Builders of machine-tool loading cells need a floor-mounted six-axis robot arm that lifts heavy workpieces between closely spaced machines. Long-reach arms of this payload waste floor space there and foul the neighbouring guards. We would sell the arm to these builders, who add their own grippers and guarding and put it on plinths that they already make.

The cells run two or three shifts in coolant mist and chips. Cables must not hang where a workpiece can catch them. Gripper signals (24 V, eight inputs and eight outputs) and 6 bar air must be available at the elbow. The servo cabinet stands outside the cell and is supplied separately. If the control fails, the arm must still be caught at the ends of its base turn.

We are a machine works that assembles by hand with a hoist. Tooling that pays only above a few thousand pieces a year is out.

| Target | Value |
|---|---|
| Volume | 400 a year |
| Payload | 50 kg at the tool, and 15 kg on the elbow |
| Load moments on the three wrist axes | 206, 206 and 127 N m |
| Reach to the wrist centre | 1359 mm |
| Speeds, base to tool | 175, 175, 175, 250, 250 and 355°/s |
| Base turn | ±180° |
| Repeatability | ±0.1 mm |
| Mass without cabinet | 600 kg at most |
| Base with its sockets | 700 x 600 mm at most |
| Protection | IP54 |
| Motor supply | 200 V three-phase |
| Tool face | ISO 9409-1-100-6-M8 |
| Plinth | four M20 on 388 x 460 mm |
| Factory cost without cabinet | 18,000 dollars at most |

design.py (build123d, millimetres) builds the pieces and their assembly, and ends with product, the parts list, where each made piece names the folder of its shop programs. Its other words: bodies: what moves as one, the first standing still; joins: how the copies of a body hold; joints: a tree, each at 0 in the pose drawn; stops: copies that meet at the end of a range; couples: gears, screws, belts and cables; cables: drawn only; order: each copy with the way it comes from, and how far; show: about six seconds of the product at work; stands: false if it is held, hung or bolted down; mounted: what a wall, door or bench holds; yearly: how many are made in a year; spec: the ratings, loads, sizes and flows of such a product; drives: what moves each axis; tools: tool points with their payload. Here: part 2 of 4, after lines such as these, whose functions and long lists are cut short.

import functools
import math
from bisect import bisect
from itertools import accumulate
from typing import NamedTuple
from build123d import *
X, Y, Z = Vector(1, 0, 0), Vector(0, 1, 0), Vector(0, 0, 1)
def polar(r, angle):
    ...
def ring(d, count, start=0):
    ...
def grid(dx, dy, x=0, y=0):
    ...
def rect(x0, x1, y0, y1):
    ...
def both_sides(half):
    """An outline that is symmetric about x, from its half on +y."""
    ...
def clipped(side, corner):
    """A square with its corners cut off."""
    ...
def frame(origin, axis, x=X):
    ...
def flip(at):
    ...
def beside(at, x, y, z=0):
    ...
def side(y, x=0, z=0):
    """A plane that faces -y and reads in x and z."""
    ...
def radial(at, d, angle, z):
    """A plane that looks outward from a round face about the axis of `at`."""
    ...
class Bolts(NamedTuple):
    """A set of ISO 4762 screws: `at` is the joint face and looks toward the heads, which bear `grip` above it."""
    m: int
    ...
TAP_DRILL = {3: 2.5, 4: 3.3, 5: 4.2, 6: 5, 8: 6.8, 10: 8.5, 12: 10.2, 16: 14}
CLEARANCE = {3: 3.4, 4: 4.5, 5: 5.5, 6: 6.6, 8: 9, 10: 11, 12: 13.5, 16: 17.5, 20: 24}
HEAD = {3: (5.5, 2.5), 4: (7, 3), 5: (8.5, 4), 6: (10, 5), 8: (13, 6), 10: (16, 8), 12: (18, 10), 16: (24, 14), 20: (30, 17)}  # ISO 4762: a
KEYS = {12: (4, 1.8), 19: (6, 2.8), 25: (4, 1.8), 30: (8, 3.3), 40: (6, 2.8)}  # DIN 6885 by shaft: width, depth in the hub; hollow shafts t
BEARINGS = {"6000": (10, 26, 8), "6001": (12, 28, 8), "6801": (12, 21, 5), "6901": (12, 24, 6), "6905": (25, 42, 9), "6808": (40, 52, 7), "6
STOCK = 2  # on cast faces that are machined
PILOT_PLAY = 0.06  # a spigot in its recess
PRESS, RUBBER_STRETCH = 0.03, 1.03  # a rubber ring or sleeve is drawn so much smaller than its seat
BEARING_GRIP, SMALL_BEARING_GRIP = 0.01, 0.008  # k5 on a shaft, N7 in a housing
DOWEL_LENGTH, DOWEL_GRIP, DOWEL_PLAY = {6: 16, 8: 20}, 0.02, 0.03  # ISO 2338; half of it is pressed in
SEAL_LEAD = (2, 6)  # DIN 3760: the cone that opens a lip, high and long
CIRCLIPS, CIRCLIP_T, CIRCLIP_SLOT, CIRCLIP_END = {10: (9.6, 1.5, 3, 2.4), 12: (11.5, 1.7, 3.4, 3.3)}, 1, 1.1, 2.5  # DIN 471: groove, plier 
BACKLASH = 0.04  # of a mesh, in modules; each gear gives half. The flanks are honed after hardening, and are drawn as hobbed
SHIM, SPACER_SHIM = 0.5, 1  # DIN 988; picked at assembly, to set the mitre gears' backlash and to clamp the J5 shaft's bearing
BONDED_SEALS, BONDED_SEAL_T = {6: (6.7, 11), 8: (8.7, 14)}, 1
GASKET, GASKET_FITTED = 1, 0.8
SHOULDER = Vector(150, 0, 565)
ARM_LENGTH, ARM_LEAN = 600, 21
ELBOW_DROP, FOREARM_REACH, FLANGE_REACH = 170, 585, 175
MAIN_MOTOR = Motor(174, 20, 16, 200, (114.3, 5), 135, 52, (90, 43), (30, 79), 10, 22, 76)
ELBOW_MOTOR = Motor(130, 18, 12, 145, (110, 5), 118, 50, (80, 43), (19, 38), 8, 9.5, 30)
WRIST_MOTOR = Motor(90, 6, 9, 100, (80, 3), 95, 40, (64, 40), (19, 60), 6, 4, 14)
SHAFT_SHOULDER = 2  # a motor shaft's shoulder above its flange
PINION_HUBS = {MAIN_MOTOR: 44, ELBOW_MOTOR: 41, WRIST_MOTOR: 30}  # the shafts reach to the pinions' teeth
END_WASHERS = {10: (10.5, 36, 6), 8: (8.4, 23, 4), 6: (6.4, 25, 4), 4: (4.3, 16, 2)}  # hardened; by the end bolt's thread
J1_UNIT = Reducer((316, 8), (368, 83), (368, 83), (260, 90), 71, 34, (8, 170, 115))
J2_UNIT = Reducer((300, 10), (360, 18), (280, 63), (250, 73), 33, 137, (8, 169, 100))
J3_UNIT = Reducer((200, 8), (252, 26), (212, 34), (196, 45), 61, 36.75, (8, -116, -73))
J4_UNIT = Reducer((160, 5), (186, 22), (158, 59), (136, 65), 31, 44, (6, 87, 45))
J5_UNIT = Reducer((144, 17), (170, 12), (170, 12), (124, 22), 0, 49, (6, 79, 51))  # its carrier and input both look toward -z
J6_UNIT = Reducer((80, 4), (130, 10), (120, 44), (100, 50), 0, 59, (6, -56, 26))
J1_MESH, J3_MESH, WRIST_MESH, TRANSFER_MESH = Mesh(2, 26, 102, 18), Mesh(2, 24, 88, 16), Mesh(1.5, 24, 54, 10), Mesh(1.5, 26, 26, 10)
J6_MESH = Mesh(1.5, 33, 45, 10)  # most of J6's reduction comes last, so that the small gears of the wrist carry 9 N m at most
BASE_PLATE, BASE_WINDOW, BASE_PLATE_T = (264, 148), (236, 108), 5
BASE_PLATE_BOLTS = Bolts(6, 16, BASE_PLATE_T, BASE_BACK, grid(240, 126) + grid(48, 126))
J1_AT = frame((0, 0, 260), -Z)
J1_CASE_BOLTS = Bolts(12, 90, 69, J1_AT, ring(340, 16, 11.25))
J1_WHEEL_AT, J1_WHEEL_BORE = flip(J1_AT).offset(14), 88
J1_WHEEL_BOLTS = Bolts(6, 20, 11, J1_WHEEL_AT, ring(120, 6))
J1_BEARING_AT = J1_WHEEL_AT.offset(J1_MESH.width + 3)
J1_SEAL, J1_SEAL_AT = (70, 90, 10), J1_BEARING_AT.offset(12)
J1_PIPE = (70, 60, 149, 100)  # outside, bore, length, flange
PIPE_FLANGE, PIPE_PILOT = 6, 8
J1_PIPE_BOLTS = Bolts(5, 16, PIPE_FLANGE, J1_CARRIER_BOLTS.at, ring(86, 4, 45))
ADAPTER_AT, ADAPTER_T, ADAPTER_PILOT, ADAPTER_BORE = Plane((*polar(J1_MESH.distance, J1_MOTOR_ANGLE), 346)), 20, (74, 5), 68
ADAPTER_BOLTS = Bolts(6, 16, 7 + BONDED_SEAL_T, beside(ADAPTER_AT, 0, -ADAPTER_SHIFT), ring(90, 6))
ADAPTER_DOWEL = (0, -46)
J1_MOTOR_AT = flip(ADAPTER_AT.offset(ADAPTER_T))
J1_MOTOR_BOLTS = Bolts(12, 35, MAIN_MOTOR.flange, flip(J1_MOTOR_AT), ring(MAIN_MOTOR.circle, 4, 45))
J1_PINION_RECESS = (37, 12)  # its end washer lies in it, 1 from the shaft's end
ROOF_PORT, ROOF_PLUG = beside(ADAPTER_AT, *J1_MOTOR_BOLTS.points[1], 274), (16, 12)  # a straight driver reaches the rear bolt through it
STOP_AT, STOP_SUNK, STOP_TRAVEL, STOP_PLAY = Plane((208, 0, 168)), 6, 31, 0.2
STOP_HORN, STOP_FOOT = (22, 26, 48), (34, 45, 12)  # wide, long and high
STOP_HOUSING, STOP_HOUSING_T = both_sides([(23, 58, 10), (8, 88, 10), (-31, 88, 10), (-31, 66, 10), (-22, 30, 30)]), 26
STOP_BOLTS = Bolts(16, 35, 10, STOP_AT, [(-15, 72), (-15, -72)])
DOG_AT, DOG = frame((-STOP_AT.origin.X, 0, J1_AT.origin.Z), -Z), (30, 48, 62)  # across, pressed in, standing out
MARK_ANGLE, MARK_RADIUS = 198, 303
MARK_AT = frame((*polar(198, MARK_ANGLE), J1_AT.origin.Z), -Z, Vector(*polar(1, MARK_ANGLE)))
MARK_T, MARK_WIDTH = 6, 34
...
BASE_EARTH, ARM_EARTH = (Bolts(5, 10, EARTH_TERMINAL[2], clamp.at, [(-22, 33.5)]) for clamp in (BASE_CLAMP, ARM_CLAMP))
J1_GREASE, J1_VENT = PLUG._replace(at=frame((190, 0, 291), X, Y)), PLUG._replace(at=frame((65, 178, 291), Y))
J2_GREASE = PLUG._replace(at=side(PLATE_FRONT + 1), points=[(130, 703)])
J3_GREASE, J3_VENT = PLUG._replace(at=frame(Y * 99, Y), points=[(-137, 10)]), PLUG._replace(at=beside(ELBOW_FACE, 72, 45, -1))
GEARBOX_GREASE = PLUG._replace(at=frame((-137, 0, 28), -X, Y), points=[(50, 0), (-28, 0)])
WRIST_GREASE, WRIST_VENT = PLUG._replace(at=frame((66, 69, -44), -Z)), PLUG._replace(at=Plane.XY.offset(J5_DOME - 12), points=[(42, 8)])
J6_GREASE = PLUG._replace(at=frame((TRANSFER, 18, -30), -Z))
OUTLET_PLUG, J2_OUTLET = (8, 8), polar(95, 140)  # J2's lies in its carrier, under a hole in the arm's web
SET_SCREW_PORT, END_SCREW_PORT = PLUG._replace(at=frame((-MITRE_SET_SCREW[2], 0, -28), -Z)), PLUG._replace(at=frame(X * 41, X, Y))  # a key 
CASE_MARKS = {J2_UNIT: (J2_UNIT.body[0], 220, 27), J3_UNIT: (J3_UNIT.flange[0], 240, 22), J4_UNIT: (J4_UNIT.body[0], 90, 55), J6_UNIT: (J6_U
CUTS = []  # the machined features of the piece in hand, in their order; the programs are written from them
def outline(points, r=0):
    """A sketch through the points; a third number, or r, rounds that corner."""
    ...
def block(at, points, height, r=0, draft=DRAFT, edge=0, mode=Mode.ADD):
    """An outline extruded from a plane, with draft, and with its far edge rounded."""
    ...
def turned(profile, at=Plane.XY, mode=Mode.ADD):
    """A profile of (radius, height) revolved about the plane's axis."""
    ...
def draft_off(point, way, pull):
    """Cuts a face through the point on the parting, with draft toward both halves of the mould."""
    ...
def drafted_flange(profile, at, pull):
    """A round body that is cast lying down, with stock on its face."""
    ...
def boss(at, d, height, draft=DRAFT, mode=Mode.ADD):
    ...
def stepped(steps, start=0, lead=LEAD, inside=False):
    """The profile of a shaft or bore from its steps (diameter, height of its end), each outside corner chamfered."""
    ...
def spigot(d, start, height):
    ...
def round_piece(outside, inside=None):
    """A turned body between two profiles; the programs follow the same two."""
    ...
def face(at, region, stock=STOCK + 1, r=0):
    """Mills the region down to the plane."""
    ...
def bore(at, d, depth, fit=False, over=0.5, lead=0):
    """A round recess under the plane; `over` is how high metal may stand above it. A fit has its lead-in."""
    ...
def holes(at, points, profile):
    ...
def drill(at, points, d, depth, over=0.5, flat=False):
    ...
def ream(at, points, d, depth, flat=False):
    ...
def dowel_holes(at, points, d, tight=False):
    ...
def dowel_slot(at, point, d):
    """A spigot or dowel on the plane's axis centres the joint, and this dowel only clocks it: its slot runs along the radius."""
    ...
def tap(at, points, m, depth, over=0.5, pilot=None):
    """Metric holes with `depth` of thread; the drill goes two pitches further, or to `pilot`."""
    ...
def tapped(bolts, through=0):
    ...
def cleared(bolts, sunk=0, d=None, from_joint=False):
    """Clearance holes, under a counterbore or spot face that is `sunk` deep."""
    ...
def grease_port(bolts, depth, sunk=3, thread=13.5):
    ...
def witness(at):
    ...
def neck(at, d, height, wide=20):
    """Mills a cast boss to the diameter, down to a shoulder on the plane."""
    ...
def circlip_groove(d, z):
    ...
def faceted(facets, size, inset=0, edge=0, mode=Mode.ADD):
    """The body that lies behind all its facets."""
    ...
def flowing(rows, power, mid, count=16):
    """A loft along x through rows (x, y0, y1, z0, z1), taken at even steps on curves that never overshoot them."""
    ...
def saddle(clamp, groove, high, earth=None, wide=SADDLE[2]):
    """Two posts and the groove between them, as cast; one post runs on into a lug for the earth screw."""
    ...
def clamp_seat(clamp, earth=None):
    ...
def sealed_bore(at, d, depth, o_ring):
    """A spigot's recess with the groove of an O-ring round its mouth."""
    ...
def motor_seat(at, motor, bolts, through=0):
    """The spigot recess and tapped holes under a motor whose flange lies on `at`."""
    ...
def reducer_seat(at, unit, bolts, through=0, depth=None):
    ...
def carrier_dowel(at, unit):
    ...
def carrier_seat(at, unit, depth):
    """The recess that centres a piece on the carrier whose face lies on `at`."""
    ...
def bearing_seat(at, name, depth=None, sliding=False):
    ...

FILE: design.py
@functools.cache
def turret_skin():
    hub, duct = side(0, SHOULDER.X, SHOULDER.Z), beside(DUCT_AT, *DUCT_MOUTH, -DUCT_AT.origin.Y)
    with BuildPart() as skin:
        block(side(0), TROUGH, 241, 14)
        split(bisect_by=COVER_AT.offset(STOCK), keep=Keep.BOTTOM)
        block(side(0), TROUGH, -4, 14)
        block(side(0), BAY, -BAY_BACK, 22, edge=14)
        block(side(0), BAY_WEB, -PLATE_BACK - 1, 6)
        boss(hub, PLATE_D, -PLATE_FRONT)
        boss(flip(hub), PLATE_D, PLATE_BACK + STOCK)
        for height in (-PLATE_FRONT - 1, 3 - PLATE_BACK):
            block(side(0), SKIRT, height, 10)
        drafted_flange([(r, J1_AT.origin.Z - z, *rounded) for r, z, *rounded in TURRET_FOOT], J1_AT, Y)
        block(duct, grid(134, 100), DUCT_AT.origin.Y + STOCK, 16)  # cable tunnel
        block(side(0), rect(130, 194, 312, 374), -90, 10)  # seat of the buffer
        block(side(0), rect(130, 172, 276, 292), -150, 6)  # lifting ear
        for height in (72, -40):
            block(side(0), rect(160, 216, 256, 278), height, 5)  # pad for a stop that limits J1
        drafted_flange([(0, 10), (28, 10), (28, -DOG[1] - 6, 8), (0, -DOG[1] - 14)], DOG_AT, Y)  # socket of the dog
        rear = side(0, REAR_BUFFER_AT.origin.X, REAR_BUFFER_AT.origin.Z)
        block(rear, rect(-30, 30, -26, 5), -REAR_BUFFER_AT.origin.Y - 29, 6)  # bracket of the rear buffer
        block(rear, rect(-10, 10, -155, -20), -REAR_BUFFER_AT.origin.Y - 20)
    return skin.part


@functools.cache
def turret_room():
    hub, duct = side(0, SHOULDER.X, SHOULDER.Z), beside(DUCT_AT, *DUCT_MOUTH, -DUCT_AT.origin.Y)
    with BuildPart() as room:
        block(side(-9), TROUGH_ROOM, 240, 12)
        split(bisect_by=COVER_AT.offset(-21), keep=Keep.BOTTOM)
        block(COVER_AT.offset(-22), COVER_OPENING, 22 + STOCK + 1, 10, draft=0)
        block(ADAPTER_AT.offset(-2), grid(MAIN_MOTOR.side + 8, MAIN_MOTOR.side + 8), 60, 20, draft=0)
        block(side(-10), BAY_ROOM, -BAY_FLOOR - 10, 12, edge=6)
        add(saddle(TURRET_CLAMP, TURRET_RISE + HARNESS_HALF, 59, wide=TURRET_GROOVE), mode=Mode.SUBTRACT)
        boss(hub, PLATE_D, -PLATE_FRONT, mode=Mode.SUBTRACT)
        block(hub, grid(184, 184), -J2_MOTOR_AT.origin.Y + STOCK, 24, mode=Mode.SUBTRACT)
        for bolts in CLIP_BOLTS:
            boss(bolts.at.offset(STOCK), 14, bolts.at.origin.Y, -3, Mode.SUBTRACT)
        with BuildPart() as drum:
            turned([(0, TURRET_FLOOR), (182, TURRET_FLOOR, 10), (182, TURRET_ROOF, 12), (0, TURRET_ROOF)])
            block(Plane.XY, rect(75, 200, PLATE_FRONT, 12), 400, draft=0, mode=Mode.SUBTRACT)  # the shoulder plate runs down to the floor
            block(duct.offset(100), grid(*DUCT_WINDOW), 140, 14, draft=0)
            boss(Plane.XY.offset(TURRET_FLOOR - 1), 122, 13, 15, Mode.SUBTRACT)
        boss(ADAPTER_BOLTS.at.offset(-50), 110, 50 + STOCK, 3, Mode.SUBTRACT)
        boss(ADAPTER_BOLTS.at.offset(5), ADAPTER_BORE + 3, GEAR_ROOF - ADAPTER_AT.origin.Z - 6, 0)
        boss(ADAPTER_AT.offset(-40), 62, -40, 0)
        turned([(0, 235), (153, 235), (153, GEAR_ROOF, 6), (62, GEAR_ROOF), (58, J1_BEARING_AT.origin.Z - STOCK), (38, J1_BEARING_AT.origin.Z - STOCK), (38, 340), (0, 340)])
        boss(J2_MOTOR_AT.offset(-10), 100, 100, 0)
        turned([(0, -18), (128, -18, 4), (134, -8), (146, -8), (147, 30), (0, 30)], J2_AT)
    return room.part


def make_turret():
    with BuildPart() as turret:
        add(turret_skin())
        add(turret_room(), mode=Mode.SUBTRACT)
        bore(J1_AT, 480, 0, over=6)
        reducer_seat(J1_AT, J1_UNIT, J1_CASE_BOLTS)
        bore(flip(J1_BEARING_AT), 126, 0, over=STOCK + 1)
        bearing_seat(flip(J1_BEARING_AT), "6816", sliding=True)
        bore(flip(J1_BEARING_AT).offset(-BEARINGS["6816"][2]), J1_SEAL[1], J1_SEAL[2] + 2, fit=True)
        bore(DOG_AT, DOG[0], DOG[1], fit=True)
        tapped(MARK_BOLTS)
        bore(J2_AT, PLATE_D + 2, 0, over=STOCK + 1)
        reducer_seat(J2_AT, J2_UNIT, J2_CASE_BOLTS)
        drill(J2_AT.offset(-23), [(x, y) for x, y in J2_CASE_BOLTS.points if y < -120 and x > -90 or x > 140], TAP_DRILL[12], 18)  # these go through the plate
        face(DUCT_AT, grid(270, 220, *DUCT_MOUTH))
        tapped(DUCT_BOLTS)
        face(flip(J2_MOTOR_AT), grid(188, 188), r=26)
        motor_seat(J2_MOTOR_AT, MAIN_MOTOR, J2_MOTOR_BOLTS)
        bore(ADAPTER_BOLTS.at, 107, 0, over=STOCK + 1)
        sealed_bore(ADAPTER_BOLTS.at, ADAPTER_PILOT[0] + PILOT_PLAY, ADAPTER_PILOT[1] + 1, "Adapter")
        tapped(ADAPTER_BOLTS)
        dowel_holes(ADAPTER_BOLTS.at, [ADAPTER_DOWEL], 6, tight=True)
        drill(ROOF_PORT.offset(11), [(0, 0)], 18, 11, flat=True)
        tap(ROOF_PORT, [(0, 0)], ROOF_PLUG[0], ROOF_PLUG[1] + 12, pilot=ROOF_PLUG[1] + 20)
        for bolts in CLIP_BOLTS:
            drill(bolts.at.offset(STOCK + 1), bolts.points, 16, STOCK + 1, flat=True)
            tapped(bolts)
        clamp_seat(TURRET_CLAMP)
        face(COVER_AT, rect(-330, 350, -460, 20))
        tapped(COVER_BOLTS)
        grease_port(J2_GREASE, 32)
        grease_port(J1_GREASE, 38.5, 10)
        grease_port(J1_VENT, 43, 12)
        for at in (BUFFER_AT, REAR_BUFFER_AT):
            bore(at, BUFFER[0] + 2, 0, over=8)
            tap(at, [(0, 0)], BUFFER[2], BUFFER[3] + 8)
    return turret.part


@functools.cache
def shoulder_cover_skin():
    with BuildPart() as skin:
        faceted([*COVER_FACETS, ((0, 100, 0), (0, 1, 0))], 1500, edge=COVER_WALL + 3)
        split(bisect_by=COVER_AT, keep=Keep.TOP)
        block(COVER_AT.offset(-STOCK), COVER_RIM, COVER_FLANGE + STOCK + 1.5, 12)
    return skin.part.moved(COVER_AT.location.inverse())


@functools.cache
def shoulder_cover_room():
    with BuildPart() as room:
        faceted([*COVER_FACETS, ((0, 100, 0), (0, 1, 0))], 1500, COVER_WALL, 3)
        split(bisect_by=COVER_AT.offset(-STOCK - 1), keep=Keep.TOP)
    return room.part.moved(COVER_AT.location.inverse())


def make_shoulder_cover():
    with BuildPart() as cover:
        add(shoulder_cover_skin())
        add(shoulder_cover_room(), mode=Mode.SUBTRACT)
        face(flip(Plane.XY), rect(-320, 340, -70, 450))
        cleared(COVER_BOLTS.seen_from(COVER_AT), 3)
    return cover.part


@functools.cache
def duct_skin():
    with BuildPart() as skin:
        block(Plane.XY.offset(-STOCK), DUCT_OUTLINE, DUCT_DEPTH + 2 * STOCK)
        block(Plane.XY.offset(DUCT_DEPTH + STOCK), DUCT_ROOM, DUCT_FLOOR + 1 - DUCT_DEPTH - STOCK, edge=4, mode=Mode.SUBTRACT)
        boss(Plane.XY.offset(DUCT_FLOOR + 2), 78, -15, 3, Mode.SUBTRACT)
        block(Plane.XY.offset(DUCT_FLOOR + 2), grid(DUCT_WINDOW[0] + 2, DUCT_WINDOW[1] + 2, *DUCT_MOUTH), -15, 14, 3, mode=Mode.SUBTRACT)
        add(saddle(DUCT_CLAMP, CLAMP_GROOVE, 46))
    return skin.part


def make_cable_duct():
    with BuildPart() as duct:
        add(duct_skin())
        face(Plane.XY.offset(DUCT_DEPTH), rect(-380, 130, -130, 350))
        tapped(LID_BOLTS.seen_from(DUCT_AT))
        cleared(DUCT_BOLTS.seen_from(DUCT_AT), 4)
        clamp_seat(DUCT_CLAMP)
        face(flip(Plane.XY), rect(-380, 130, -350, 130))
    return duct.part

@functools.cache
def arm_skin():
    middle = Plane.XY.offset(ARM_PARTING)
    with BuildPart() as skin:
        flowing(ARM_ROWS, 4.5, ARM_PARTING)
        turned(ARM_HUB)
        turned(ARM_HEAD, Plane(X * ARM_LENGTH))
        boss(middle, 126, MOUTH_NECK[2] + STOCK - ARM_PARTING)  # cable mouth on J2
        block(middle, rect(0, 190, -47, 47), 42, 10)
        boss(beside(middle, *polar(HUB_BOSS[0], HUB_RIBS[0])), HUB_BOSS[1], HUB_BOSS[2] + STOCK - ARM_PARTING)
        block(middle, HATCH, HATCH_BOLTS.at.origin.Z + STOCK - ARM_PARTING, 12)
        for corners, level, heights in ((ARM_STOP, 80, (22, -22)), (ARM_STOP_HEAD, 80, (6, -44)), (ARM_REAR_STOP, ARM_PARTING, (8, -62))):
            for height in heights:
                block(Plane.XY.offset(level), corners, height, 6, edge=4)
        for angle, way in J3_LUGS:
            lug, (start, end, thick) = frame((ARM_LENGTH, 0, ARM_PARTING), Z, Vector(*polar(1, angle))), J3_LUG
            block(lug, rect(start, end, 0, way * thick), J3_LUG_FOOT - ARM_PARTING, 4)
            for height in (10, ARM_HEAD_FACE + 3 - ARM_PARTING):
                block(lug, rect(100, end, 0, way * thick), height, 4)
        boss(Plane.XY.offset(47), J2_UNIT.body[0] + 9, J2_FACE - 4 - STOCK - 47, 2, Mode.SUBTRACT)
    return skin.part


@functools.cache
def arm_room():
    web = Plane.XY.offset(J2_FACE + ARM_WEB + STOCK)
    with BuildPart() as room:
        turned([(0, 0), (130, 0, 6), (133, 110), (0, 110)], web)  # the bolts' pocket, round the cable way
        boss(web, 126, 110, 0, Mode.SUBTRACT)
        block(web, rect(0, 190, -47, 47), 110, draft=0, mode=Mode.SUBTRACT)
        for angle in HUB_RIBS:
            block(frame(web.origin, Z, Vector(*polar(1, angle))), rect(0, 150, -HUB_RIB / 2, HUB_RIB / 2), 110, draft=0, mode=Mode.SUBTRACT)
        boss(beside(web, *polar(HUB_BOSS[0], HUB_RIBS[0])), HUB_BOSS[1], 110, 0, Mode.SUBTRACT)
        flowing(ARM_ROOM_ROWS, 4, ARM_PARTING + 8, 10)
        boss(web.offset(10), 84, 120, 0)
        block(web.offset(14), rect(0, 215, -36, 36), 66, 10, draft=0)
        block(Plane.XY.offset(ARM_PARTING + 10), HATCH_WINDOW, 70, 12, draft=0)
        block(J3_CARRIER_BOLTS.at.offset(J3_CARRIER_BOLTS.grip + STOCK + 1), rect(-130, 0, -48, 48), 36, 10, draft=0)
        add(saddle(ARM_CLAMP, CLAMP_GROOVE + 1, 72, ARM_EARTH), mode=Mode.SUBTRACT)
        boss(J3_CARRIER_BOLTS.at.offset(J3_CARRIER_BOLTS.grip + STOCK), ARM_CHAMBER, 70, 0)
        turned([(0, -30), (95, -30), (95, -STOCK), (J3_PIPE[3] / 2 + 3, -STOCK), (J3_PIPE[3] / 2 + 3, 30), (0, 30)], J3_CARRIER_BOLTS.at)
    return room.part


def make_lower_arm():
    with BuildPart() as arm:
        add(arm_skin())
        add(arm_room(), mode=Mode.SUBTRACT)
        bore(flip(J2_CARRIER_BOLTS.at).offset(4), J2_UNIT.body[0], 0, over=STOCK + 1)
        carrier_seat(flip(J2_CARRIER_BOLTS.at), J2_UNIT, 4)
        bore(frame((ARM_LENGTH, 0, ARM_HEAD_FACE), -Z), J3_UNIT.flange[0] + 2, 0, over=STOCK + 1)
        carrier_seat(flip(J3_CARRIER_BOLTS.at), J3_UNIT, J3_FACE - ARM_HEAD_FACE)
        cleared(J2_CARRIER_BOLTS, STOCK + 1, 21)
        drill(J2_CARRIER_BOLTS.at.offset(ARM_WEB + STOCK), [J2_OUTLET], 14, ARM_WEB + STOCK + 1)
        bore(Plane.XY.offset(MOUTH_NECK[2]), 132, 0, over=STOCK + 1)
        neck(Plane.XY.offset(MOUTH_NECK[1]), MOUTH_NECK[0], MOUTH_NECK[2] - MOUTH_NECK[1])
        drill(Plane.XY.offset(HUB_BOSS[2] + STOCK), [polar(HUB_BOSS[0], HUB_RIBS[0])], HUB_BOSS[1] + 2, STOCK, flat=True)
        tap(Plane.XY.offset(HUB_BOSS[2]), [polar(HUB_BOSS[0], HUB_RIBS[0])], 10, 16)
        cleared(J3_CARRIER_BOLTS, STOCK + 1, 21)
        bore(ARM_COVER_BOLTS.at, ARM_COVER_D + 2, 0, over=STOCK + 1)
        tapped(ARM_COVER_BOLTS)
        face(HATCH_BOLTS.at, rect(120, 360, -120, 120))
        tapped(HATCH_BOLTS)
        clamp_seat(ARM_CLAMP, ARM_EARTH)
        witness(radial(Plane.XY, 2 * ARM_HUB[2][0], CASE_MARKS[J2_UNIT][1] + 90, 55))
        witness(radial(Plane(X * ARM_LENGTH), 2 * ARM_HEAD[2][0], CASE_MARKS[J3_UNIT][1] + 90, 147))
    return arm.part


@functools.cache
def elbow_skin():
    parting = side(ELBOW_PARTING)
    with BuildPart() as skin:
        block(parting, ELBOW_BOX, ELBOW_PARTING - ELBOW_SIDE + STOCK)
        block(parting, ELBOW_BOX, -40, edge=6)
        for y in BELLY:
            block(parting, ELBOW_BELLY, ELBOW_PARTING - y)
        turned(ELBOW_BOSS, frame(Vector(), Y))
        for x in (-30, 50):  # pads of the elbow load; they run on into the boss, so that the pattern can be drawn
            block(frame(LOAD_BOLTS.at.from_local_coords((0, 100, 0)), -Y, LOAD_BOLTS.at.x_dir), rect(x - 15, x + 15, -30, 2 * STOCK + 1.5), 160)
        boss(J3_STOP_AT.offset(-12), J3_STOP_SLEEVE[0] + 6, 12 + STOCK)
        draft_off((ELBOW_FRONT + 5.7, ELBOW_PARTING, 0), X, Y)
    return skin.part


@functools.cache
def elbow_room():
    with BuildPart() as room:
        block(side(91), ELBOW_ROOM, 91 - ELBOW_SIDE - 16)
        block(side(BELLY[1] - 19), [(102, -70), (102, -262), (88, -262), (-50, -205), (-128, -205), (-131, -176), (-168, -106), (-140, -70)], BELLY[1] - BELLY[0] - 38, draft=0)
        turned([(0, J3_CASE_WALL), (122, J3_CASE_WALL), (126, 110), (0, 110)], frame(Vector(), Y), Mode.SUBTRACT)  # the case of the J3 gears
        block(J3_MOTOR_AT.offset(-STOCK), grid(136, 136), 28, 16, mode=Mode.SUBTRACT)
        boss(J3_MOTOR_AT, 84, 66, mode=Mode.SUBTRACT)
        boss(J3_STOP_AT, J3_STOP_SLEEVE[0] + 10, -J3_STOP_PIN[1], mode=Mode.SUBTRACT)
        block(SADDLE_BOLTS.at.offset(-2), rect(-33, 33, 24, 100), -14, 6, mode=Mode.SUBTRACT)  # the rib of the harness saddle
        for at in SADDLE_BOLTS.points:
            boss(beside(SADDLE_BOLTS.at, *at, -5), 14, 5 + STOCK, mode=Mode.SUBTRACT)
        block(side(ELBOW_SIDE + 20), SIDE_OPENING, 45, draft=0)
        block(OUTLET_AT.offset(-30), grid(*OUTLET_WINDOW), 46, 10, draft=0)
        block(ELBOW_FACE.offset(-30), MOTOR_WINDOW, 46, 6, draft=0)
        turned([(0, -80), (33, -80), (33, -45), (54, -45), (57, -52), (112, -52, 6), (112, -26, 6), (97, -26), (97, 25), (0, 25)], J3_AT)
        boss(J3_MOTOR_AT.offset(-6), 62, 66, 0)
    return room.part


def make_elbow_housing():
    with BuildPart() as elbow:
        add(elbow_skin())
        add(elbow_room(), mode=Mode.SUBTRACT)
        bore(J3_AT, J3_UNIT.flange[0] + 6, 0, over=J3_STOP_AT.origin.Y - J3_AT.origin.Y + STOCK + 1)
        drill(J3_STOP_AT.offset(STOCK), [(0, 0)], J3_STOP_SLEEVE[0] + 8, STOCK, flat=True)
        ream(J3_STOP_AT, [(0, 0)], J3_STOP_PIN[0], J3_STOP_PIN[1] - J3_STOP_SLEEVE[1], flat=True)
        reducer_seat(J3_AT, J3_UNIT, J3_CASE_BOLTS)
        bore(J3_AT.offset(-9), J3_UNIT.spigot[0] - 1, 18)
        bore(flip(J3_BEARING_AT), 116, 0, over=STOCK + 1)
        bearing_seat(flip(J3_BEARING_AT), "6814", sliding=True)
        bore(flip(J3_BEARING_AT).offset(-BEARINGS["6814"][2]), J3_SEAL[1], J3_SEAL[2] + 1, fit=True)
        face(SIDE_BOLTS.at, rect(-300, 190, -180, 170))
        tapped(SIDE_BOLTS)
        face(flip(J3_MOTOR_AT), grid(132, 132), r=25.5)
        motor_seat(J3_MOTOR_AT, ELBOW_MOTOR, J3_MOTOR_BOLTS)
        drill(SADDLE_BOLTS.at.offset(STOCK + 1), SADDLE_BOLTS.points, 16, STOCK + 1, flat=True)
        tapped(SADDLE_BOLTS)
        grease_port(J3_GREASE, 17, 8)
        face(LOAD_BOLTS.at, rect(-70, 90, -70, 80), 2 * STOCK + 2)
        tapped(LOAD_BOLTS)
        face(ELBOW_FACE, rect(-250, 180, -350, 130), 7)
        grease_port(J3_VENT, 23, 1)
        tapped(OUTLET_BOLTS)
        drill(OUTLET_AT, OUTLET_SOCKET_BOLTS.points, 8.5, 4)  # room for the tips of the sockets' screws
        dowel_holes(GEARBOX_AT, GEARBOX_DOWELS, 6, tight=True)
        tapped(GEARBOX_BOLTS._replace(at=GEARBOX_AT), 25)
        face(SEAM_FLAT, rect(-170, 0, -170, 190), 8)
        tapped(TRAY_FLAT_BOLTS)
        face(SEAM_SLANT, rect(0, 260, -170, 190), 8)
        tapped(TRAY_SLANT_BOLTS)
    return elbow.part


def seam_band(above, below):
    """The outline in x and z between two lines that follow the seam of the wrist motor cover."""
    lines = [[(SEAM_KNEE.X - 130, SEAM_KNEE.Z - t), (SEAM_KNEE.X - t * math.tan(math.radians(SEAM_SLOPE / 2)), SEAM_KNEE.Z - t), ((end := SEAM_SLANT.from_local_coords((230, 0, t))).X, end.Z)] for t in (-above, below)]
    return lines[0] + lines[1][::-1]


@functools.cache
def tray_skin():
    with BuildPart() as skin:
        faceted([*TRAY_FACETS, ((0, 0, -150), (0, 0, 1))], 700, edge=COVER_WALL + 4)
        block(side(200), seam_band(0, 140), 400, draft=0, mode=Mode.INTERSECT)
        with BuildPart():
            block(SEAM_FLAT.offset(-STOCK), rect(-116, 150, -BELLY[1] - 1, 1 - BELLY[0]), 120, 10)
            block(side(200), seam_band(STOCK, TRAY_FLANGE + 1.5), 400, draft=0, mode=Mode.INTERSECT)
    return skin.part


@functools.cache
def tray_room():
    with BuildPart() as room:
        faceted([*TRAY_FACETS, ((0, 0, -150), (0, 0, 1))], 700, COVER_WALL, 4)
    return room.part


def make_wrist_motor_cover():
    with BuildPart() as cover:
        add(tray_skin())
        add(tray_room(), mode=Mode.SUBTRACT)
        face(flip(SEAM_FLAT), rect(-170, 60, -190, 170))
        face(flip(SEAM_SLANT), rect(-60, 260, -190, 170))
        cleared(TRAY_FLAT_BOLTS, 3, from_joint=True)
        cleared(TRAY_SLANT_BOLTS, 3, from_joint=True)
    return cover.part


@functools.cache
def gearbox_skin():
    with BuildPart() as skin:
        block(Plane.XY.offset(-STOCK), GEARBOX, GEARBOX_DEPTH + STOCK - 1, edge=12)
        split(bisect_by=Plane(GEARBOX_CHIN[0], z_dir=GEARBOX_CHIN[1]), keep=Keep.BOTTOM)
        boss(Plane.XY, J4_UNIT.flange[0] + 8, GEARBOX_DEPTH + STOCK)
    return skin.part


@functools.cache
def gearbox_room():
    floor = Plane.XY.offset(GEARBOX_BACK)
    with BuildPart() as room:
        block(floor, [(-127, 102, 14), (111, 102, 10), (96, -33, 20), (29, -100, 20), (-127, -102, 14)], GEARBOX_ROOM, edge=6)
        for x, y in GEARBOX_BOLTS.points:
            boss(beside(floor, x, y, -1), 34, 50, 0, Mode.SUBTRACT)
        boss(floor, J4_UNIT.spigot[0] - 5, 90, 0)
        boss(floor.offset(-1), 38, TAIL_SEAT[1] - GEARBOX_BACK + 1 + STOCK, 0, Mode.SUBTRACT)
        for at in WRIST_MOTORS.values():
            boss(at.offset(-20), PINION_HOLE, 21 + GEARBOX_BACK, 0)
    return room.part


def make_wrist_gearbox():
    near, far = (Vector(x, -y) for x, y in GEARBOX_DOWELS)
    with BuildPart() as gearbox:
        add(gearbox_skin())
        add(gearbox_room(), mode=Mode.SUBTRACT)
        face(flip(Plane.XY), grid(380, 330, -10))
        dowel_holes(flip(Plane.XY), [(near.X, near.Y)], 6)
        dowel_slot(beside(flip(Plane.XY), *near), (far.X - near.X, far.Y - near.Y), 6)
        for at in WRIST_MOTORS.values():
            motor_seat(at, WRIST_MOTOR, None)
        tap(WRIST_MOTOR_BOLTS.at, WRIST_MOTOR_BOLTS.points, WRIST_MOTOR_BOLTS.m, WRIST_MOTOR_BOLTS.reach + 1.5)
        face(J4_AT, grid(300, 300))
        reducer_seat(J4_AT, J4_UNIT, J4_CASE_BOLTS, depth=GEARBOX_DEPTH - GEARBOX_BACK - GEARBOX_ROOM + 2)
        bore(Plane.XY.offset(TAIL_SEAT[1]), 44, 0, over=STOCK + 1)
        bore(Plane.XY.offset(TAIL_SEAT[1]), BEARINGS["6901"][1] + BEARING_GRIP, TAIL_SEAT[1] - TAIL_SEAT[0], fit=True)
        cleared(GEARBOX_BOLTS, GEARBOX_DEPTH - GEARBOX_BOLTS.grip, 18)
        grease_port(GEARBOX_GREASE, 17)
    return gearbox.part


@functools.cache
def forearm_skin():
    root, nose, waist = FOREARM_ROOT[0] / 2 + STOCK, FOREARM_NOSE[0] / 2 + STOCK, FOREARM_WAIST / 2
    shoulder, neck = FOREARM_ROOT[1], FOREARM_LENGTH - FOREARM_NOSE[1]
    with BuildPart() as skin:
        turned([(0, -12), (root, -12), (root, shoulder - 4), (root - 6, shoulder + 2), (51.5, shoulder + 5.5, 3), (47.5, shoulder + 18, 50), (43.5, shoulder + 42, 120), (waist + 1, shoulder + 70, 200), (waist, neck - 22, 200),
                (waist, neck - 6, 4), (nose - 5, neck - 1.5), (nose, neck + 7), (nose, FOREARM_LENGTH + 12), (0, FOREARM_LENGTH + 12)])
        draft_off((0, 0, -FOREARM_RECESS - STOCK - 1.5), -Z, Y)
        draft_off((0, 0, FOREARM_LENGTH + NOSE_PILOT[1] + STOCK + 1.5), Z, Y)
    return skin.part


@functools.cache
def forearm_room():
    with BuildPart() as room:
        turned([(0, -40), (28, -38), (28, 100, 20), (FOREARM_BORE / 2, 125, 20), (FOREARM_BORE / 2, FOREARM_LENGTH + 38), (0, FOREARM_LENGTH + 40)])
    return room.part


def forearm_ends():
    """The turned profiles as (radius, height): the root's rim and recess, and the nose."""
    root, nose, end = FOREARM_ROOT[0] / 2, FOREARM_NOSE[0] / 2, FOREARM_LENGTH
    return ([(root - 1, -FOREARM_RECESS), (root, 1 - FOREARM_RECESS)], stepped([(J4_UNIT.carrier[0] + PILOT_PLAY, 0), (50, 1)], -FOREARM_RECESS, inside=True)[:3],
            [(nose, end - 1), (nose - 1, end), *spigot(NOSE_PILOT[0] - PILOT_PLAY, end, NOSE_PILOT[1])])


def make_forearm():
    rim, recess, nose = forearm_ends()
    with BuildPart() as forearm:
        add(forearm_skin())
        add(forearm_room(), mode=Mode.SUBTRACT)
        turned([*rim, (rim[-1][0], FOREARM_LENGTH / 2), (nose[0][0], FOREARM_LENGTH / 2), *nose, (0, nose[-1][1]), (0, 0), *recess[::-1]], mode=Mode.INTERSECT)
        for d, z in FOREARM_SEATS:
            turned(rect(d / 2, 100, z, z + FOREARM_SEAT_WIDTH), mode=Mode.SUBTRACT)
        cleared(FOREARM_BOLTS._replace(at=Plane.XY), from_joint=True)
        carrier_dowel(flip(Plane.XY), J4_UNIT)
        cleared(NOSE_BOLTS._replace(at=frame(Z * FOREARM_LENGTH, -Z)), from_joint=True)
        dowel_holes(Plane.XY.offset(FOREARM_LENGTH), [NOSE_DOWEL], 6, tight=True)
        witness(radial(Plane.XY, FOREARM_ROOT[0], CASE_MARKS[J4_UNIT][1], 2))
    return forearm.part


@functools.cache
def wrist_body_skin():
    nose, flange = FOREARM_NOSE[0] / 2, J5_UNIT.carrier[0] / 2 + 3
    with BuildPart() as skin:
        drafted_flange([(0, 9), (nose, 9), (nose, -19, 4), (38, -27), (26, -36), (0, -36)], WRIST_REAR, Z)
        for way in (1, -1):
            block(Plane.XY, rect(-135, 0, -NECK[0] / 2, NECK[0] / 2), way * NECK[1] / 2, 18, edge=14)
        turned([(0, -88), (30, -88), (39, -130), (0, -130)], WRIST_REAR)  # the neck flares into the barrel, round the mitre gears
        drafted_flange([(0, 9), (flange, 9), (flange, -23, 3), (BARREL / 2, -27, 3), (BARREL / 2, -77, 4), (24, -81 - STOCK), (0, -86)], J5_FACE.offset(3), Z)
    return skin.part


@functools.cache
def wrist_body_room():
    with BuildPart() as room:
        turned([(0, 40), (18.5, 40), (18.5, -111), (30, -122.5, 3), (30, -150), (0, -150)], WRIST_REAR)
        turned([(0, 40), (31.5, 40), (31.5, -64, 4), (15, -64), (15, -110), (0, -110)], J5_FACE)
    return room.part


def make_wrist_body():
    seat = WRIST_BACK - BIG_SEAT
    with BuildPart() as body:
        add(wrist_body_skin())
        add(wrist_body_room(), mode=Mode.SUBTRACT)
        face(WRIST_REAR, grid(200, 200), 4)
        sealed_bore(WRIST_REAR, NOSE_PILOT[0], NOSE_PILOT[1] + 0.5, "Forearm")
        bore(WRIST_REAR.offset(-NOSE_PILOT[1] - 0.5), BEARINGS["6905"][1] + BEARING_GRIP, seat - NOSE_PILOT[1] - 0.5, fit=True)  # slides over the bearing, which the spacer clamps
        tapped(NOSE_BOLTS)
        dowel_holes(WRIST_REAR, [NOSE_DOWEL], 6)
        bore(J5_FACE.offset(3), 136, 0, over=4)
        carrier_seat(J5_FACE, J5_UNIT, 3)
        tapped(J5_CARRIER_BOLTS)
        bore(frame(Y * BARREL_END, Y), 80, 0, over=6)
        bore(frame(Y * BARREL_END, Y), SLEEVE[0], 15, fit=True, lead=0.3)
        grease_port(SET_SCREW_PORT, 16, 7)
        grease_port(END_SCREW_PORT, 16, 4)
        witness(radial(J5_FACE, J5_UNIT.carrier[0] + 6, 90, -2))
    return body.part


@functools.cache
def swing_skin():
    parting, front = J5_AT.offset(-10), J6_AT.origin.X
    with BuildPart() as skin:
        for height in (10 + STOCK, 10 - SWING_RING[1]):
            boss(parting, SWING_RING[0], height)
        for height in (9, 11 - SWING_RING[1]):
            block(parting, [(20, 84), (84, 66), (front + 4, 66), (front + 4, -66), (84, -66), (20, -84)], height, 4)
        for y in (-65, 62):
            block(parting, rect(front - 17, front + 5, -66.5, 66.5), parting.origin.Y - y, 5)
        block(side(CHEEK[0] - STOCK), CHEEK_OUTLINE, CHEEK[0] - CHEEK[2] - 2 * STOCK)
        turned([(0, -12), (18, -12), (24.5, -4), (24.5, CHEEK[0]), (0, CHEEK[0])], frame(X * TRANSFER, Y))
        turned([(0, -34), (20, -34), (34, -14), (0, -14)], J6_AT)
        boss(J6_GREASE.at.offset(-10), 22, 10 + STOCK)
        boss(J5_AT.offset(5), J5_UNIT.spigot[0] - 5, -27, 0, Mode.SUBTRACT)
        block(side(CHEEK[2] + STOCK), [(x - math.copysign(3, x), z - math.copysign(3, z)) for x, z, _ in GEAR_ROOM], CHEEK[2] - CHEEK[1], 24, mode=Mode.SUBTRACT)
    return skin.part


def make_swing_housing():
    floor, lid = frame(Y * CHEEK[1], Y), WRIST_COVER_BOLTS.at
    with BuildPart() as swing:
        add(swing_skin())
        bore(J5_AT, SWING_RING[0] + 1, 0, over=STOCK + 5)
        reducer_seat(J5_AT, J5_UNIT, J5_CASE_BOLTS, depth=SWING_RING[1] + 1)
        bore(side(CHEEK[0]), 96, 0, over=STOCK + 1)
        bore(side(CHEEK[0]), CHEEK_SEAL[1], CHEEK_SEAL[2], fit=True)
        face(lid, rect(-100, 180, -100, 100))
        face(floor, GEAR_ROOM, CHEEK[2] - CHEEK[1] + 1)
        bearing_seat(floor, "6808", CHEEK[1] - SLEEVE_END + BEARINGS["6808"][2])
        bore(floor.offset(-9), 47, 5)
        bore(beside(floor, TRANSFER, 0), SLEEVE[1] + 0.5, CHEEK[1] - BARREL_END)
        bore(frame((TRANSFER, BARREL_END, 0), Y), SLEEVE[0], BARREL_END - 8, fit=True, lead=0.3)
        ream(floor, [(TRANSFER / 2, 0)], IDLER_PIN[0], IDLER_PIN[2] + 1)
        tapped(WRIST_COVER_BOLTS)
        grease_port(WRIST_GREASE, 19)
        grease_port(J6_GREASE, 20, thread=16)
        witness(radial(J5_AT, SWING_RING[0], 90, 4 - SWING_RING[1]))
        face(J6_AT, rect(-130, 66.5, -130, 130), 15)
        reducer_seat(J6_AT, J6_UNIT, J6_CASE_BOLTS, 17)
        bore(J6_AT.offset(-5), 38, 17)
    return swing.part


# ================================================================ gears, shafts and other cut pieces
def involute(module, teeth, backlash):
    """One flank from root to tip, as (radius, half the tooth's angle in degrees)."""
    pitch = module * teeth / 2
    base, root, tip = pitch * math.cos(math.radians(20)), pitch - 1.25 * module, pitch + module
    roll = lambda r: math.tan(a := math.acos(min(base / r, 1))) - a
    half = lambda r: math.degrees((math.pi * module / 2 - backlash) / 2 / pitch + roll(pitch) - roll(r))
    low = max(base, root)
    return [(r, half(r)) for r in [root] * (root < low) + [low + (tip - low) * k / 4 for k in (0, 0.5, 1, 2, 3, 4)]]


def spur_teeth(module, teeth, start, width):
    """Cuts the gaps of a spur gear; a tooth stands on +x."""
    CUTS.append(("hob", Plane.XY, dict(module=module, teeth=teeth, start=start, end=start + width)))
    flank, step = involute(module, teeth, BACKLASH * module / 2), 360 / teeth
    near, far = [polar(r, a) for r, a in flank], [polar(r, step - a) for r, a in flank]
    with BuildSketch(Plane.XY.offset(start - 0.5)) as gaps:
        with BuildSketch(mode=Mode.PRIVATE) as gap:
            with BuildLine():
                for points in (near, far):
                    if len(points) > 6:
                        Line(*points[:2])
                    Spline(*points[-6:])
                Line(near[0], far[0])
                Polyline(near[-1], polar(flank[-1][0] + module, step / 2), far[-1])
            make_face()
        with PolarLocations(0, teeth):
            add(gap.sketch)
    extrude(gaps.sketch, width + 1, dir=Z, mode=Mode.SUBTRACT)

def keyway(d, start, end):
    """The DIN 6885 keyway of a hub, on +x."""
    width, depth = KEYS[d]
    CUTS.append(("broach", Plane.XY, dict(width=width, to=d / 2 + depth, start=start, end=end)))
    block(Plane.XY.offset(start), rect(0, d / 2 + depth, -width / 2, width / 2), end - start, draft=0, mode=Mode.SUBTRACT)


def key_at(d, z):
    """The floor of a key seat on a shaft's +x side, with the key's middle at z."""
    return frame((d / 2 - KEY[2], 0, z), X, Z)


def key_seat(d, z):
    CUTS.append(("slot", key_at(d, z), dict(width=KEY[0], length=KEY[1], depth=KEY[2])))
    with BuildSketch(key_at(d, z)) as seat:
        SlotOverall(KEY[1], KEY[0])
    extrude(seat.sketch, KEY[2] + 1, mode=Mode.SUBTRACT)


def gear(module, teeth, start, width, hole, hub=0, span=None, keyed=True, recess=None):
    """A spur gear with its teeth from `start`, and a hub that fills the rest of `span`; a recess in its far end is (across, deep)."""
    low, high = span or (start, start + width)
    steps = [(hub, start)] * (low < start) + [(module * (teeth + 2), start + width)] + [(hub, high)] * (high > start + width)
    with BuildPart() as wheel:
        round_piece(stepped(steps, low, 0.3), stepped([(hole, high - recess[1]), (recess[0], high)] if recess else [(hole, high)], low, 0.3, inside=True))
        spur_teeth(module, teeth, start, width)
        if keyed:
            keyway(round(hole), low, high)
    return wheel.part


def pinion(mesh, motor, teeth_end, end=None, recess=None):
    """Slides on the motor shaft's key up to its shoulder, and is clamped there by an end bolt."""
    return gear(mesh.module, mesh.pinion, teeth_end - mesh.width, mesh.width, motor.shaft[0] + 0.02, PINION_HUBS[motor], (SHAFT_SHOULDER, end or teeth_end), recess=recess)


def centre_gear(mesh, hole, bolts):
    with BuildPart() as wheel:
        add(gear(mesh.module, mesh.wheel, 0, mesh.width, hole + 0.04, keyed=False))
        cleared(bolts._replace(at=Plane.XY), mesh.width - bolts.grip)
    return wheel.part


J2_INPUT_END = 40
J1_PINION_END = J1_MOTOR_AT.origin.Z - J1_WHEEL_AT.origin.Z
J3_PINION_END = J3_WHEEL_AT.origin.Y - J3_MOTOR_AT.origin.Y
WRIST_PINION_ENDS = {axis: z + WRIST_MESHES[axis].width for axis, z in WRIST_GEAR_PLANES.items()}
TUBE_TAIL = WRIST_GEAR_PLANES["J5"] - 1
TUBE_SHOULDERS = (WRIST_GEAR_PLANES["J4"] - 1, CENTRE_Z - BIG_SEAT - BEARINGS["6905"][2])
TUBE_NOSE = CENTRE_Z - SMALL_SEAT - 1
INNER_BEARINGS = (TUBE_TAIL - 1, *(TUBE_NOSE + 1 - k * BEARINGS["6801"][2] for k in (2, 1)))  # a pair carries the mitre gear
TUBE_TAIL_SEAT = INNER_BEARINGS[0] + BEARINGS["6801"][2] + INNER_FLOAT
TUBE_KEYS = (TUBE_TAIL_SEAT + 1 + KEY[1] / 2, CENTRE_Z - BIG_MITRE[4] + 5.3)
SHAFT_KEYS = (WRIST_GEAR_PLANES["J6"] + 5, CENTRE_Z - SMALL_MITRE[4] + 6)
CROSS_KEYS = (SMALL_MITRE[4] - 6, TRANSFER_GEAR_Y + 3.5)
SPACER_START = CENTRE_Z - WRIST_BACK + NOSE_PILOT[1]
MITRE_NOSE = 13.5  # from the apex to the end of a shaft in a small mitre gear
MITRE_FRONT = (1 - SMALL_MITRE[1] / (SMALL_MITRE[0] * math.sqrt(2))) * (SMALL_MITRE[0] + 1.6 * math.sqrt(2))  # and to that gear's front face
MITRE_BOLT = Bolts(4, 12, END_WASHERS[4][2], frame(Z * MITRE_FRONT, -Z), [(0, 0)])
TRANSFER_GEAR_END = TRANSFER_GEAR_Y + TRANSFER_MESH.width


def make_j1_pinion():
    return pinion(J1_MESH, MAIN_MOTOR, J1_PINION_END, recess=J1_PINION_RECESS)


def make_j1_centre_gear():
    return centre_gear(J1_MESH, J1_WHEEL_BORE, J1_WHEEL_BOLTS)


def make_j3_pinion():
    return pinion(J3_MESH, ELBOW_MOTOR, J3_PINION_END)


def make_j3_centre_gear():
    return centre_gear(J3_MESH, J3_WHEEL_BORE, J3_WHEEL_BOLTS)


def make_j4_pinion():
    return pinion(WRIST_MESH, WRIST_MOTOR, WRIST_PINION_ENDS["J4"])


def make_j5_pinion():
    return pinion(WRIST_MESH, WRIST_MOTOR, WRIST_PINION_ENDS["J5"], WRIST_PINION_ENDS["J4"])


def make_j6_pinion():
    return pinion(J6_MESH, WRIST_MOTOR, WRIST_PINION_ENDS["J6"], WRIST_PINION_ENDS["J4"])


def make_j4_gear():
    return gear(WRIST_MESH.module, WRIST_MESH.wheel, WRIST_GEAR_PLANES["J4"], WRIST_MESH.width, J4_HUB - PRESS)


def make_j5_gear():
    return gear(WRIST_MESH.module, WRIST_MESH.wheel, WRIST_GEAR_PLANES["J5"], WRIST_MESH.width, TUBE[2] - PRESS, 36, (WRIST_GEAR_PLANES["J5"], TUBE_SHOULDERS[0]))


def make_j6_gear():
    return gear(J6_MESH.module, J6_MESH.wheel, WRIST_GEAR_PLANES["J6"], J6_MESH.width, SHAFT[1] - PRESS / 2, 18.5, (TAIL_END, INNER_BEARINGS[0]))


def make_transfer_gear():
    return gear(TRANSFER_MESH.module, TRANSFER_MESH.wheel, TRANSFER_GEAR_Y, TRANSFER_MESH.width, SHAFT[1] + 0.03, 20, (SLEEVE_END, TRANSFER_GEAR_END))


def make_idler_gear():
    return gear(TRANSFER_MESH.module, TRANSFER_MESH.wheel, TRANSFER_GEAR_Y, TRANSFER_MESH.width, BEARINGS["6000"][1] - PRESS / 2, keyed=False)


def make_idler_pin():
    shank, collar, sunk, high = IDLER_PIN
    with BuildPart() as pin:
        round_piece(stepped([(shank + PRESS, 0), (collar, high), (shank + SMALL_BEARING_GRIP, high + BEARINGS["6000"][2] + CIRCLIP_END)], -sunk, 0.3))
        circlip_groove(shank, high + BEARINGS["6000"][2])
    return pin.part


def make_j5_shaft():
    """Its tail is eased over the inner bearing, so that the pressed gear doesn't squeeze that. The 6905 goes on warm.
    It is pressed over the inner bearing until the shoulder in its nose is flush with the J6 shaft's."""
    (outside, hole, end), seat = TUBE, BEARINGS["6801"][1]
    eased = end - 0.2
    with BuildPart() as shaft:
        round_piece(stepped([(eased, TUBE_TAIL_SEAT), (end + BEARING_GRIP, TUBE_SHOULDERS[0]), (outside, TUBE_SHOULDERS[1]), (end + BEARING_GRIP, CENTRE_Z - BIG_SEAT), (end - MITRE_SLIDE, TUBE_NOSE)], TUBE_TAIL, 0.3),
                    stepped([(seat - BEARING_GRIP, TUBE_TAIL_SEAT), (hole, INNER_BEARINGS[1]), (seat - BEARING_GRIP, TUBE_NOSE)], TUBE_TAIL, 0.3, inside=True))
        for z in TUBE_KEYS:
            key_seat(end, z)
    return shaft.part


def make_j6_shaft():
    outside, end = SHAFT
    with BuildPart() as shaft:
        round_piece(stepped([(end + BEARING_GRIP, INNER_BEARINGS[0] + BEARINGS["6801"][2]), (outside, INNER_BEARINGS[1]), (end + BEARING_GRIP, CENTRE_Z - SMALL_SEAT), (end - MITRE_SLIDE, CENTRE_Z - MITRE_NOSE)], TAIL_BEARING_Z, 0.3))
        tap(Plane.XY.offset(CENTRE_Z - MITRE_NOSE), [(0, 0)], MITRE_BOLT.m, MITRE_BOLT.length - 1)
        for z in SHAFT_KEYS:
            key_seat(end, z)
    return shaft.part


def make_cross_shaft():
    with BuildPart() as shaft:
        round_piece(stepped([(SHAFT[1] + BEARING_GRIP, TRANSFER_GEAR_END + CIRCLIP_END)], MITRE_NOSE))
        circlip_groove(SHAFT[1], TRANSFER_GEAR_END)
        for z in CROSS_KEYS:
            key_seat(SHAFT[1], z)
    return shaft.part


def make_bearing_sleeve():
    """The seat under the spigot is bored to slide, and closes on its bearing when the sleeve is pressed in."""
    (_, seat, wide), start, journal = BEARINGS["6001"], SMALL_SEAT, (SLEEVE[1] + BEARING_GRIP) / 2
    outside = [*stepped([(SLEEVE[0] + 2 * PRESS, BARREL_END), (2 * journal, SLEEVE_END)], start)[:3], (journal - SLEEVE_LEAD[0], BARREL_END), *spigot(2 * journal, BARREL_END + SLEEVE_LEAD[1], SLEEVE_END - BARREL_END - SLEEVE_LEAD[1])]
    with BuildPart() as sleeve:
        round_piece(outside, stepped([(seat + BEARING_GRIP, start + wide), (seat - 3, SLEEVE_END - wide), (seat - BEARING_GRIP, SLEEVE_END)], start, 0.3, inside=True))
    return sleeve.part


def make_bearing_spacer():
    start = SPACER_START + SPACER_SHIM
    with BuildPart() as spacer:
        round_piece(stepped([(BEARINGS["6905"][1] - 0.15, TUBE_SHOULDERS[1])], start), stepped([(37, TUBE_SHOULDERS[1])], start, 0.3, inside=True))
    return spacer.part


def cable_pipe(sizes, bolts, unit):
    """Its pilot centres it in the carrier, and its cone opens the seal."""
    outside, hole, length, flange = sizes
    cone = [(outside / 2 - SEAL_LEAD[0], -length), (outside / 2, SEAL_LEAD[1] - length), (outside / 2, -PIPE_PILOT - 1)]
    with BuildPart() as pipe:
        round_piece([*cone, *stepped([(unit.hollow - PILOT_PLAY, 0), (flange, PIPE_FLANGE)], -PIPE_PILOT - 1, 1)[1:]], stepped([(hole, PIPE_FLANGE)], -length, 1.5, inside=True))
        cleared(bolts._replace(at=Plane.XY))
    return pipe.part


def make_j1_pipe():
    return cable_pipe(J1_PIPE, J1_PIPE_BOLTS, J1_UNIT)


def make_j3_pipe():
    return cable_pipe(J3_PIPE, J3_PIPE_BOLTS, J3_UNIT)


def make_j5_cap():
    rim = J5_UNIT.flange[0] / 2
    with BuildPart() as cap:
        round_piece([(rim - 0.5, 0), (rim, 0.5), (rim, J5_CAP_T - 0.5), (rim - 0.5, J5_CAP_T), (71, J5_CAP_T), (68, J5_CAP_T + 7), (62, J5_CAP_T + 12), (48, J5_DOME - 6), (26, J5_DOME - 1.5), (10, J5_DOME)],
                    [(64, 0), (63, 1), (63, 10), (50, 17), (30, 17), (0, 17)])
        cleared(J5_CASE_BOLTS._replace(at=Plane.XY, grip=J5_CAP_T))
        grease_port(WRIST_VENT, 17, 10)
    return cap.part


def make_tool_flange():
    (rim, thick), pilot = TOOL_FLANGE, J6_UNIT.carrier[0] + PILOT_PLAY
    front = FLANGE_REACH - TOOL_AT.origin.X
    with BuildPart() as flange:
        round_piece(stepped([(rim, front)], front - thick, 1), stepped([(pilot, 0), (25, front - TOOL_RECESS[1]), (TOOL_RECESS[0], front)], front - thick, inside=True))
        cleared(TOOL_BOLTS._replace(at=Plane.XY), front - TOOL_BOLTS.grip)
        carrier_dowel(flip(Plane.XY), J6_UNIT)
        tap(Plane.XY.offset(front), ring(TOOL_CIRCLE, 6, 30), 8, 13)
        ream(Plane.XY.offset(front), [(TOOL_CIRCLE / 2, 0)], 8, 12)
        witness(radial(Plane.XY, rim, CASE_MARKS[J6_UNIT][1], 0))
    return flange.part


def make_j1_motor_adapter():
    top, bolts = Plane.XY.offset(ADAPTER_T), ADAPTER_BOLTS.seen_from(ADAPTER_AT)
    recess, seat = ADAPTER_T - MAIN_MOTOR.spigot[1] - 1, bolts.grip - BONDED_SEAL_T
    with BuildPart() as adapter:
        block(Plane.XY, clipped(MAIN_MOTOR.side, MAIN_MOTOR.corner), ADAPTER_T, draft=0)
        turned([(0, 0), *spigot(ADAPTER_PILOT[0], 0, ADAPTER_PILOT[1]), (0, ADAPTER_PILOT[1])], flip(bolts.at))
        motor_seat(flip(top), MAIN_MOTOR, J1_MOTOR_BOLTS._replace(at=top), ADAPTER_T)
        bore(bolts.at.offset(recess), ADAPTER_BORE, ADAPTER_T + 1)
        cleared(bolts._replace(grip=seat), recess - seat, BONDED_SEALS[bolts.m][1] + 1)
        dowel_holes(flip(bolts.at), [(ADAPTER_DOWEL[0], -ADAPTER_DOWEL[1])], 6)
    return adapter.part


def stop_outlines():
    """The foot and the horn."""
    return [outline(grid(wide - STOP_PLAY, long), 8) for wide, long, _ in (STOP_FOOT, STOP_HORN)]


def make_trailing_stop():
    foot, horn = stop_outlines()
    with BuildPart() as stop:
        extrude(foot, STOP_FOOT[2] - STOP_PLAY, dir=Z)
        extrude(horn, STOP_HORN[2], dir=Z)
    return stop.part


def make_stop_housing():
    roof = Plane.XY.offset(STOP_FOOT[2])
    with BuildPart() as housing:
        block(Plane.XY, STOP_HOUSING, STOP_HOUSING_T, draft=0)
        face(roof.offset(-1), grid(STOP_HORN[0], STOP_HORN[1] + 2 * STOP_TRAVEL), STOP_HOUSING_T - STOP_FOOT[2] + 1, 6)
        face(flip(roof), grid(STOP_FOOT[0], STOP_FOOT[1] + 2 * STOP_TRAVEL + 1), STOP_FOOT[2], 7)
        cleared(STOP_BOLTS._replace(at=Plane.XY), STOP_HOUSING_T - STOP_BOLTS.grip)
    return housing.part


def make_stop_dog():
    d, sunk, high = DOG
    with BuildPart() as dog:
        round_piece(stepped([(d + PRESS, high)], -sunk, 1))
    return dog.part


def saddle_outline():
    half, groove = SADDLE[1] / 2, SADDLE[2] / 2 + 1
    return outline([(half, SADDLE_TOP, 16), (-half, SADDLE_TOP, 16), (-half, -CLAMP_RISE, 1), (-groove, -CLAMP_RISE, 1), (-groove, HARNESS_HALF, 4.5), (groove, HARNESS_HALF, 4.5), (groove, -CLAMP_RISE, 1), (half, -CLAMP_RISE, 1)])


def make_harness_saddle():
    with BuildPart() as piece:
        extrude(saddle_outline(), SADDLE_T, dir=Z)
        cleared(SADDLE_BOLTS._replace(at=Plane.XY))
        tapped(ELBOW_CLAMP.seen_from(SADDLE_BOLTS.at))
    return piece.part


def make_zero_post():
    with BuildPart() as post:
        round_piece(stepped([(POST[0], POST[1])], 0, 1.5))
        tap(flip(Plane.XY), [(0, 0)], POST_STUD[0], POST_TAP)
    return post.part


# ================================================================ sheet pieces
def sheet(shape, thickness, round_holes=(), windows=()):
    """A flat piece: its outline, holes as (diameter, points), and windows as outlines."""
    with BuildSketch() as flat:
        add(shape)
        for d, points in round_holes:
            with Locations(*points):
                Circle(d / 2, mode=Mode.SUBTRACT)
        for window in windows:
            add(window, mode=Mode.SUBTRACT)
    CUTS.append(("laser", Plane.XY, dict(flat=flat.sketch, thickness=thickness)))
    extrude(flat.sketch, thickness, dir=Z)


def screw_holes(bolts):
    return CLEARANCE[bolts.m], bolts.points


def make_elbow_side_cover():
    with BuildPart() as cover:
        sheet(outline(SIDE_COVER), SIDE_COVER_T, [screw_holes(SIDE_BOLTS)])
    return cover.part


def make_elbow_gasket():
    with BuildPart() as gasket:
        sheet(outline(SIDE_COVER), GASKET, [screw_holes(SIDE_BOLTS)], [outline(SIDE_OPENING)])
    return gasket.part


def make_wrist_cover():
    with BuildPart() as cover:
        sheet(outline(CHEEK_OUTLINE), WRIST_COVER_T, [screw_holes(WRIST_COVER_BOLTS)])
    return cover.part


def make_wrist_gasket():
    with BuildPart() as gasket:
        sheet(outline(CHEEK_OUTLINE), GASKET, [screw_holes(WRIST_COVER_BOLTS)], [outline(GEAR_ROOM)])
    return gasket.part


def make_duct_lid():
    with BuildPart() as lid:
        sheet(outline(DUCT_OUTLINE), LID_T, [screw_holes(LID_BOLTS)])
    return lid.part


def make_arm_hatch():
    with BuildPart() as hatch:
        sheet(outline([(x - HATCH_BOLTS.at.origin.X, y) for x, y in HATCH], 12), LID_T, [screw_holes(HATCH_BOLTS)])
    return hatch.part


def make_arm_cover():
    with BuildSketch() as disc:
        Circle(ARM_COVER_D / 2)
    with BuildPart() as cover:
        sheet(disc.sketch, LID_T, [screw_holes(ARM_COVER_BOLTS)])
    return cover.part


def make_zero_plate():
    tip = MARK_RADIUS + POST[0] / 2 - math.hypot(MARK_AT.origin.X, MARK_AT.origin.Y)
    with BuildPart() as plate:
        sheet(outline(both_sides([(tip, 9), (24, MARK_WIDTH / 2), (-11, MARK_WIDTH / 2)]), 4), MARK_T, [screw_holes(MARK_BOLTS)])
    return plate.part


def make_clamp_bar():
    long, wide, thick = CLAMP_BAR
    with BuildPart() as bar:
        sheet(outline(grid(wide, long), 4), thick, [screw_holes(BASE_CLAMP)])
    return bar.part


def make_base_plate():
    with BuildPart() as plate:
        sheet(outline(grid(*BASE_PLATE), 8), BASE_PLATE_T, [screw_holes(BASE_PLATE_BOLTS), (AIR_UNION[0] + 0.5, [BASE_AIR])],
              [*[outline(grid(SOCKET_CUTOUT[1] + more, SOCKET_CUTOUT[0], *at), 3) for at, more in BASE_SOCKETS.items()], outline(grid(BATTERY_BOX[0] + 1, BATTERY_BOX[1] + 1, *BATTERY_AT), 14)])
        tapped(BASE_SOCKET_BOLTS._replace(at=Plane.XY.offset(BASE_PLATE_T)), BASE_PLATE_T)
    return plate.part


def make_outlet_plate():
    with BuildPart() as plate:
        sheet(outline(grid(*OUTLET_PLATE), 6), OUTLET_T, [screw_holes(OUTLET_BOLTS), (AIR_UNION[0] + 0.5, [OUTLET_AIR])], [outline(grid(SOCKET_CUTOUT[0], SOCKET_CUTOUT[1] + more, *at), 3) for at, more in OUTLET_SOCKETS.items()])
        tapped(OUTLET_SOCKET_BOLTS._replace(at=Plane.XY.offset(OUTLET_T)), OUTLET_T)
    return plate.part


# ================================================================ bought parts, their insides
def hexagon(across):
    return ring(across / math.cos(math.pi / 6), 6)


def tube(outside, inside, start, end, at=Plane.XY, mode=Mode.ADD):
    turned(rect(inside / 2, outside / 2, start, end), at, mode)


def plain_holes(at, points, d, depth):
    holes(at, points, rect(0, d / 2, -depth, 0))


@functools.cache
def make_screw(m=6, length=16):
    head, key = HEAD[m]
    with BuildPart() as screw:
        turned([(0, -length), (m / 2 - 0.6, -length), (m / 2, 0.6 - length), (m / 2, 0), (head / 2, 0), (head / 2, 0.9 * m), (head / 2 - 0.1 * m, m), (0, m)])
        block(Plane.XY.offset(m), hexagon(key), -0.55 * m, draft=0, mode=Mode.SUBTRACT)
    return screw.part


def make_washer(inside=6.4, outside=17, thick=3):
    with BuildPart() as washer:
        tube(outside, inside, 0, thick)
    return washer.part


def make_nut(m=10, across=16, high=8.4):
    with BuildPart() as nut:
        block(Plane.XY, hexagon(across), high, draft=0)
        tube(m, 0, 0, high, mode=Mode.SUBTRACT)
    return nut.part


def make_pin(d=10, start=0, end=30):
    with BuildPart() as pin:
        turned([(0, start), *stepped([(d, end)], start, 0.08 * d), (0, end)])
    return pin.part


@functools.cache
def make_dowel(d=8, length=20):
    return make_pin(d + DOWEL_GRIP, 0, length)


@functools.cache
def make_set_screw(m=5, length=5):
    with BuildPart() as screw:
        turned([(0, -length), (m / 2 - 0.6, -length), (m / 2, 0.6 - length), (m / 2, 0), (0, 0)])
        block(Plane.XY, hexagon(m / 2), -0.39 * length, draft=0, mode=Mode.SUBTRACT)
    return screw.part
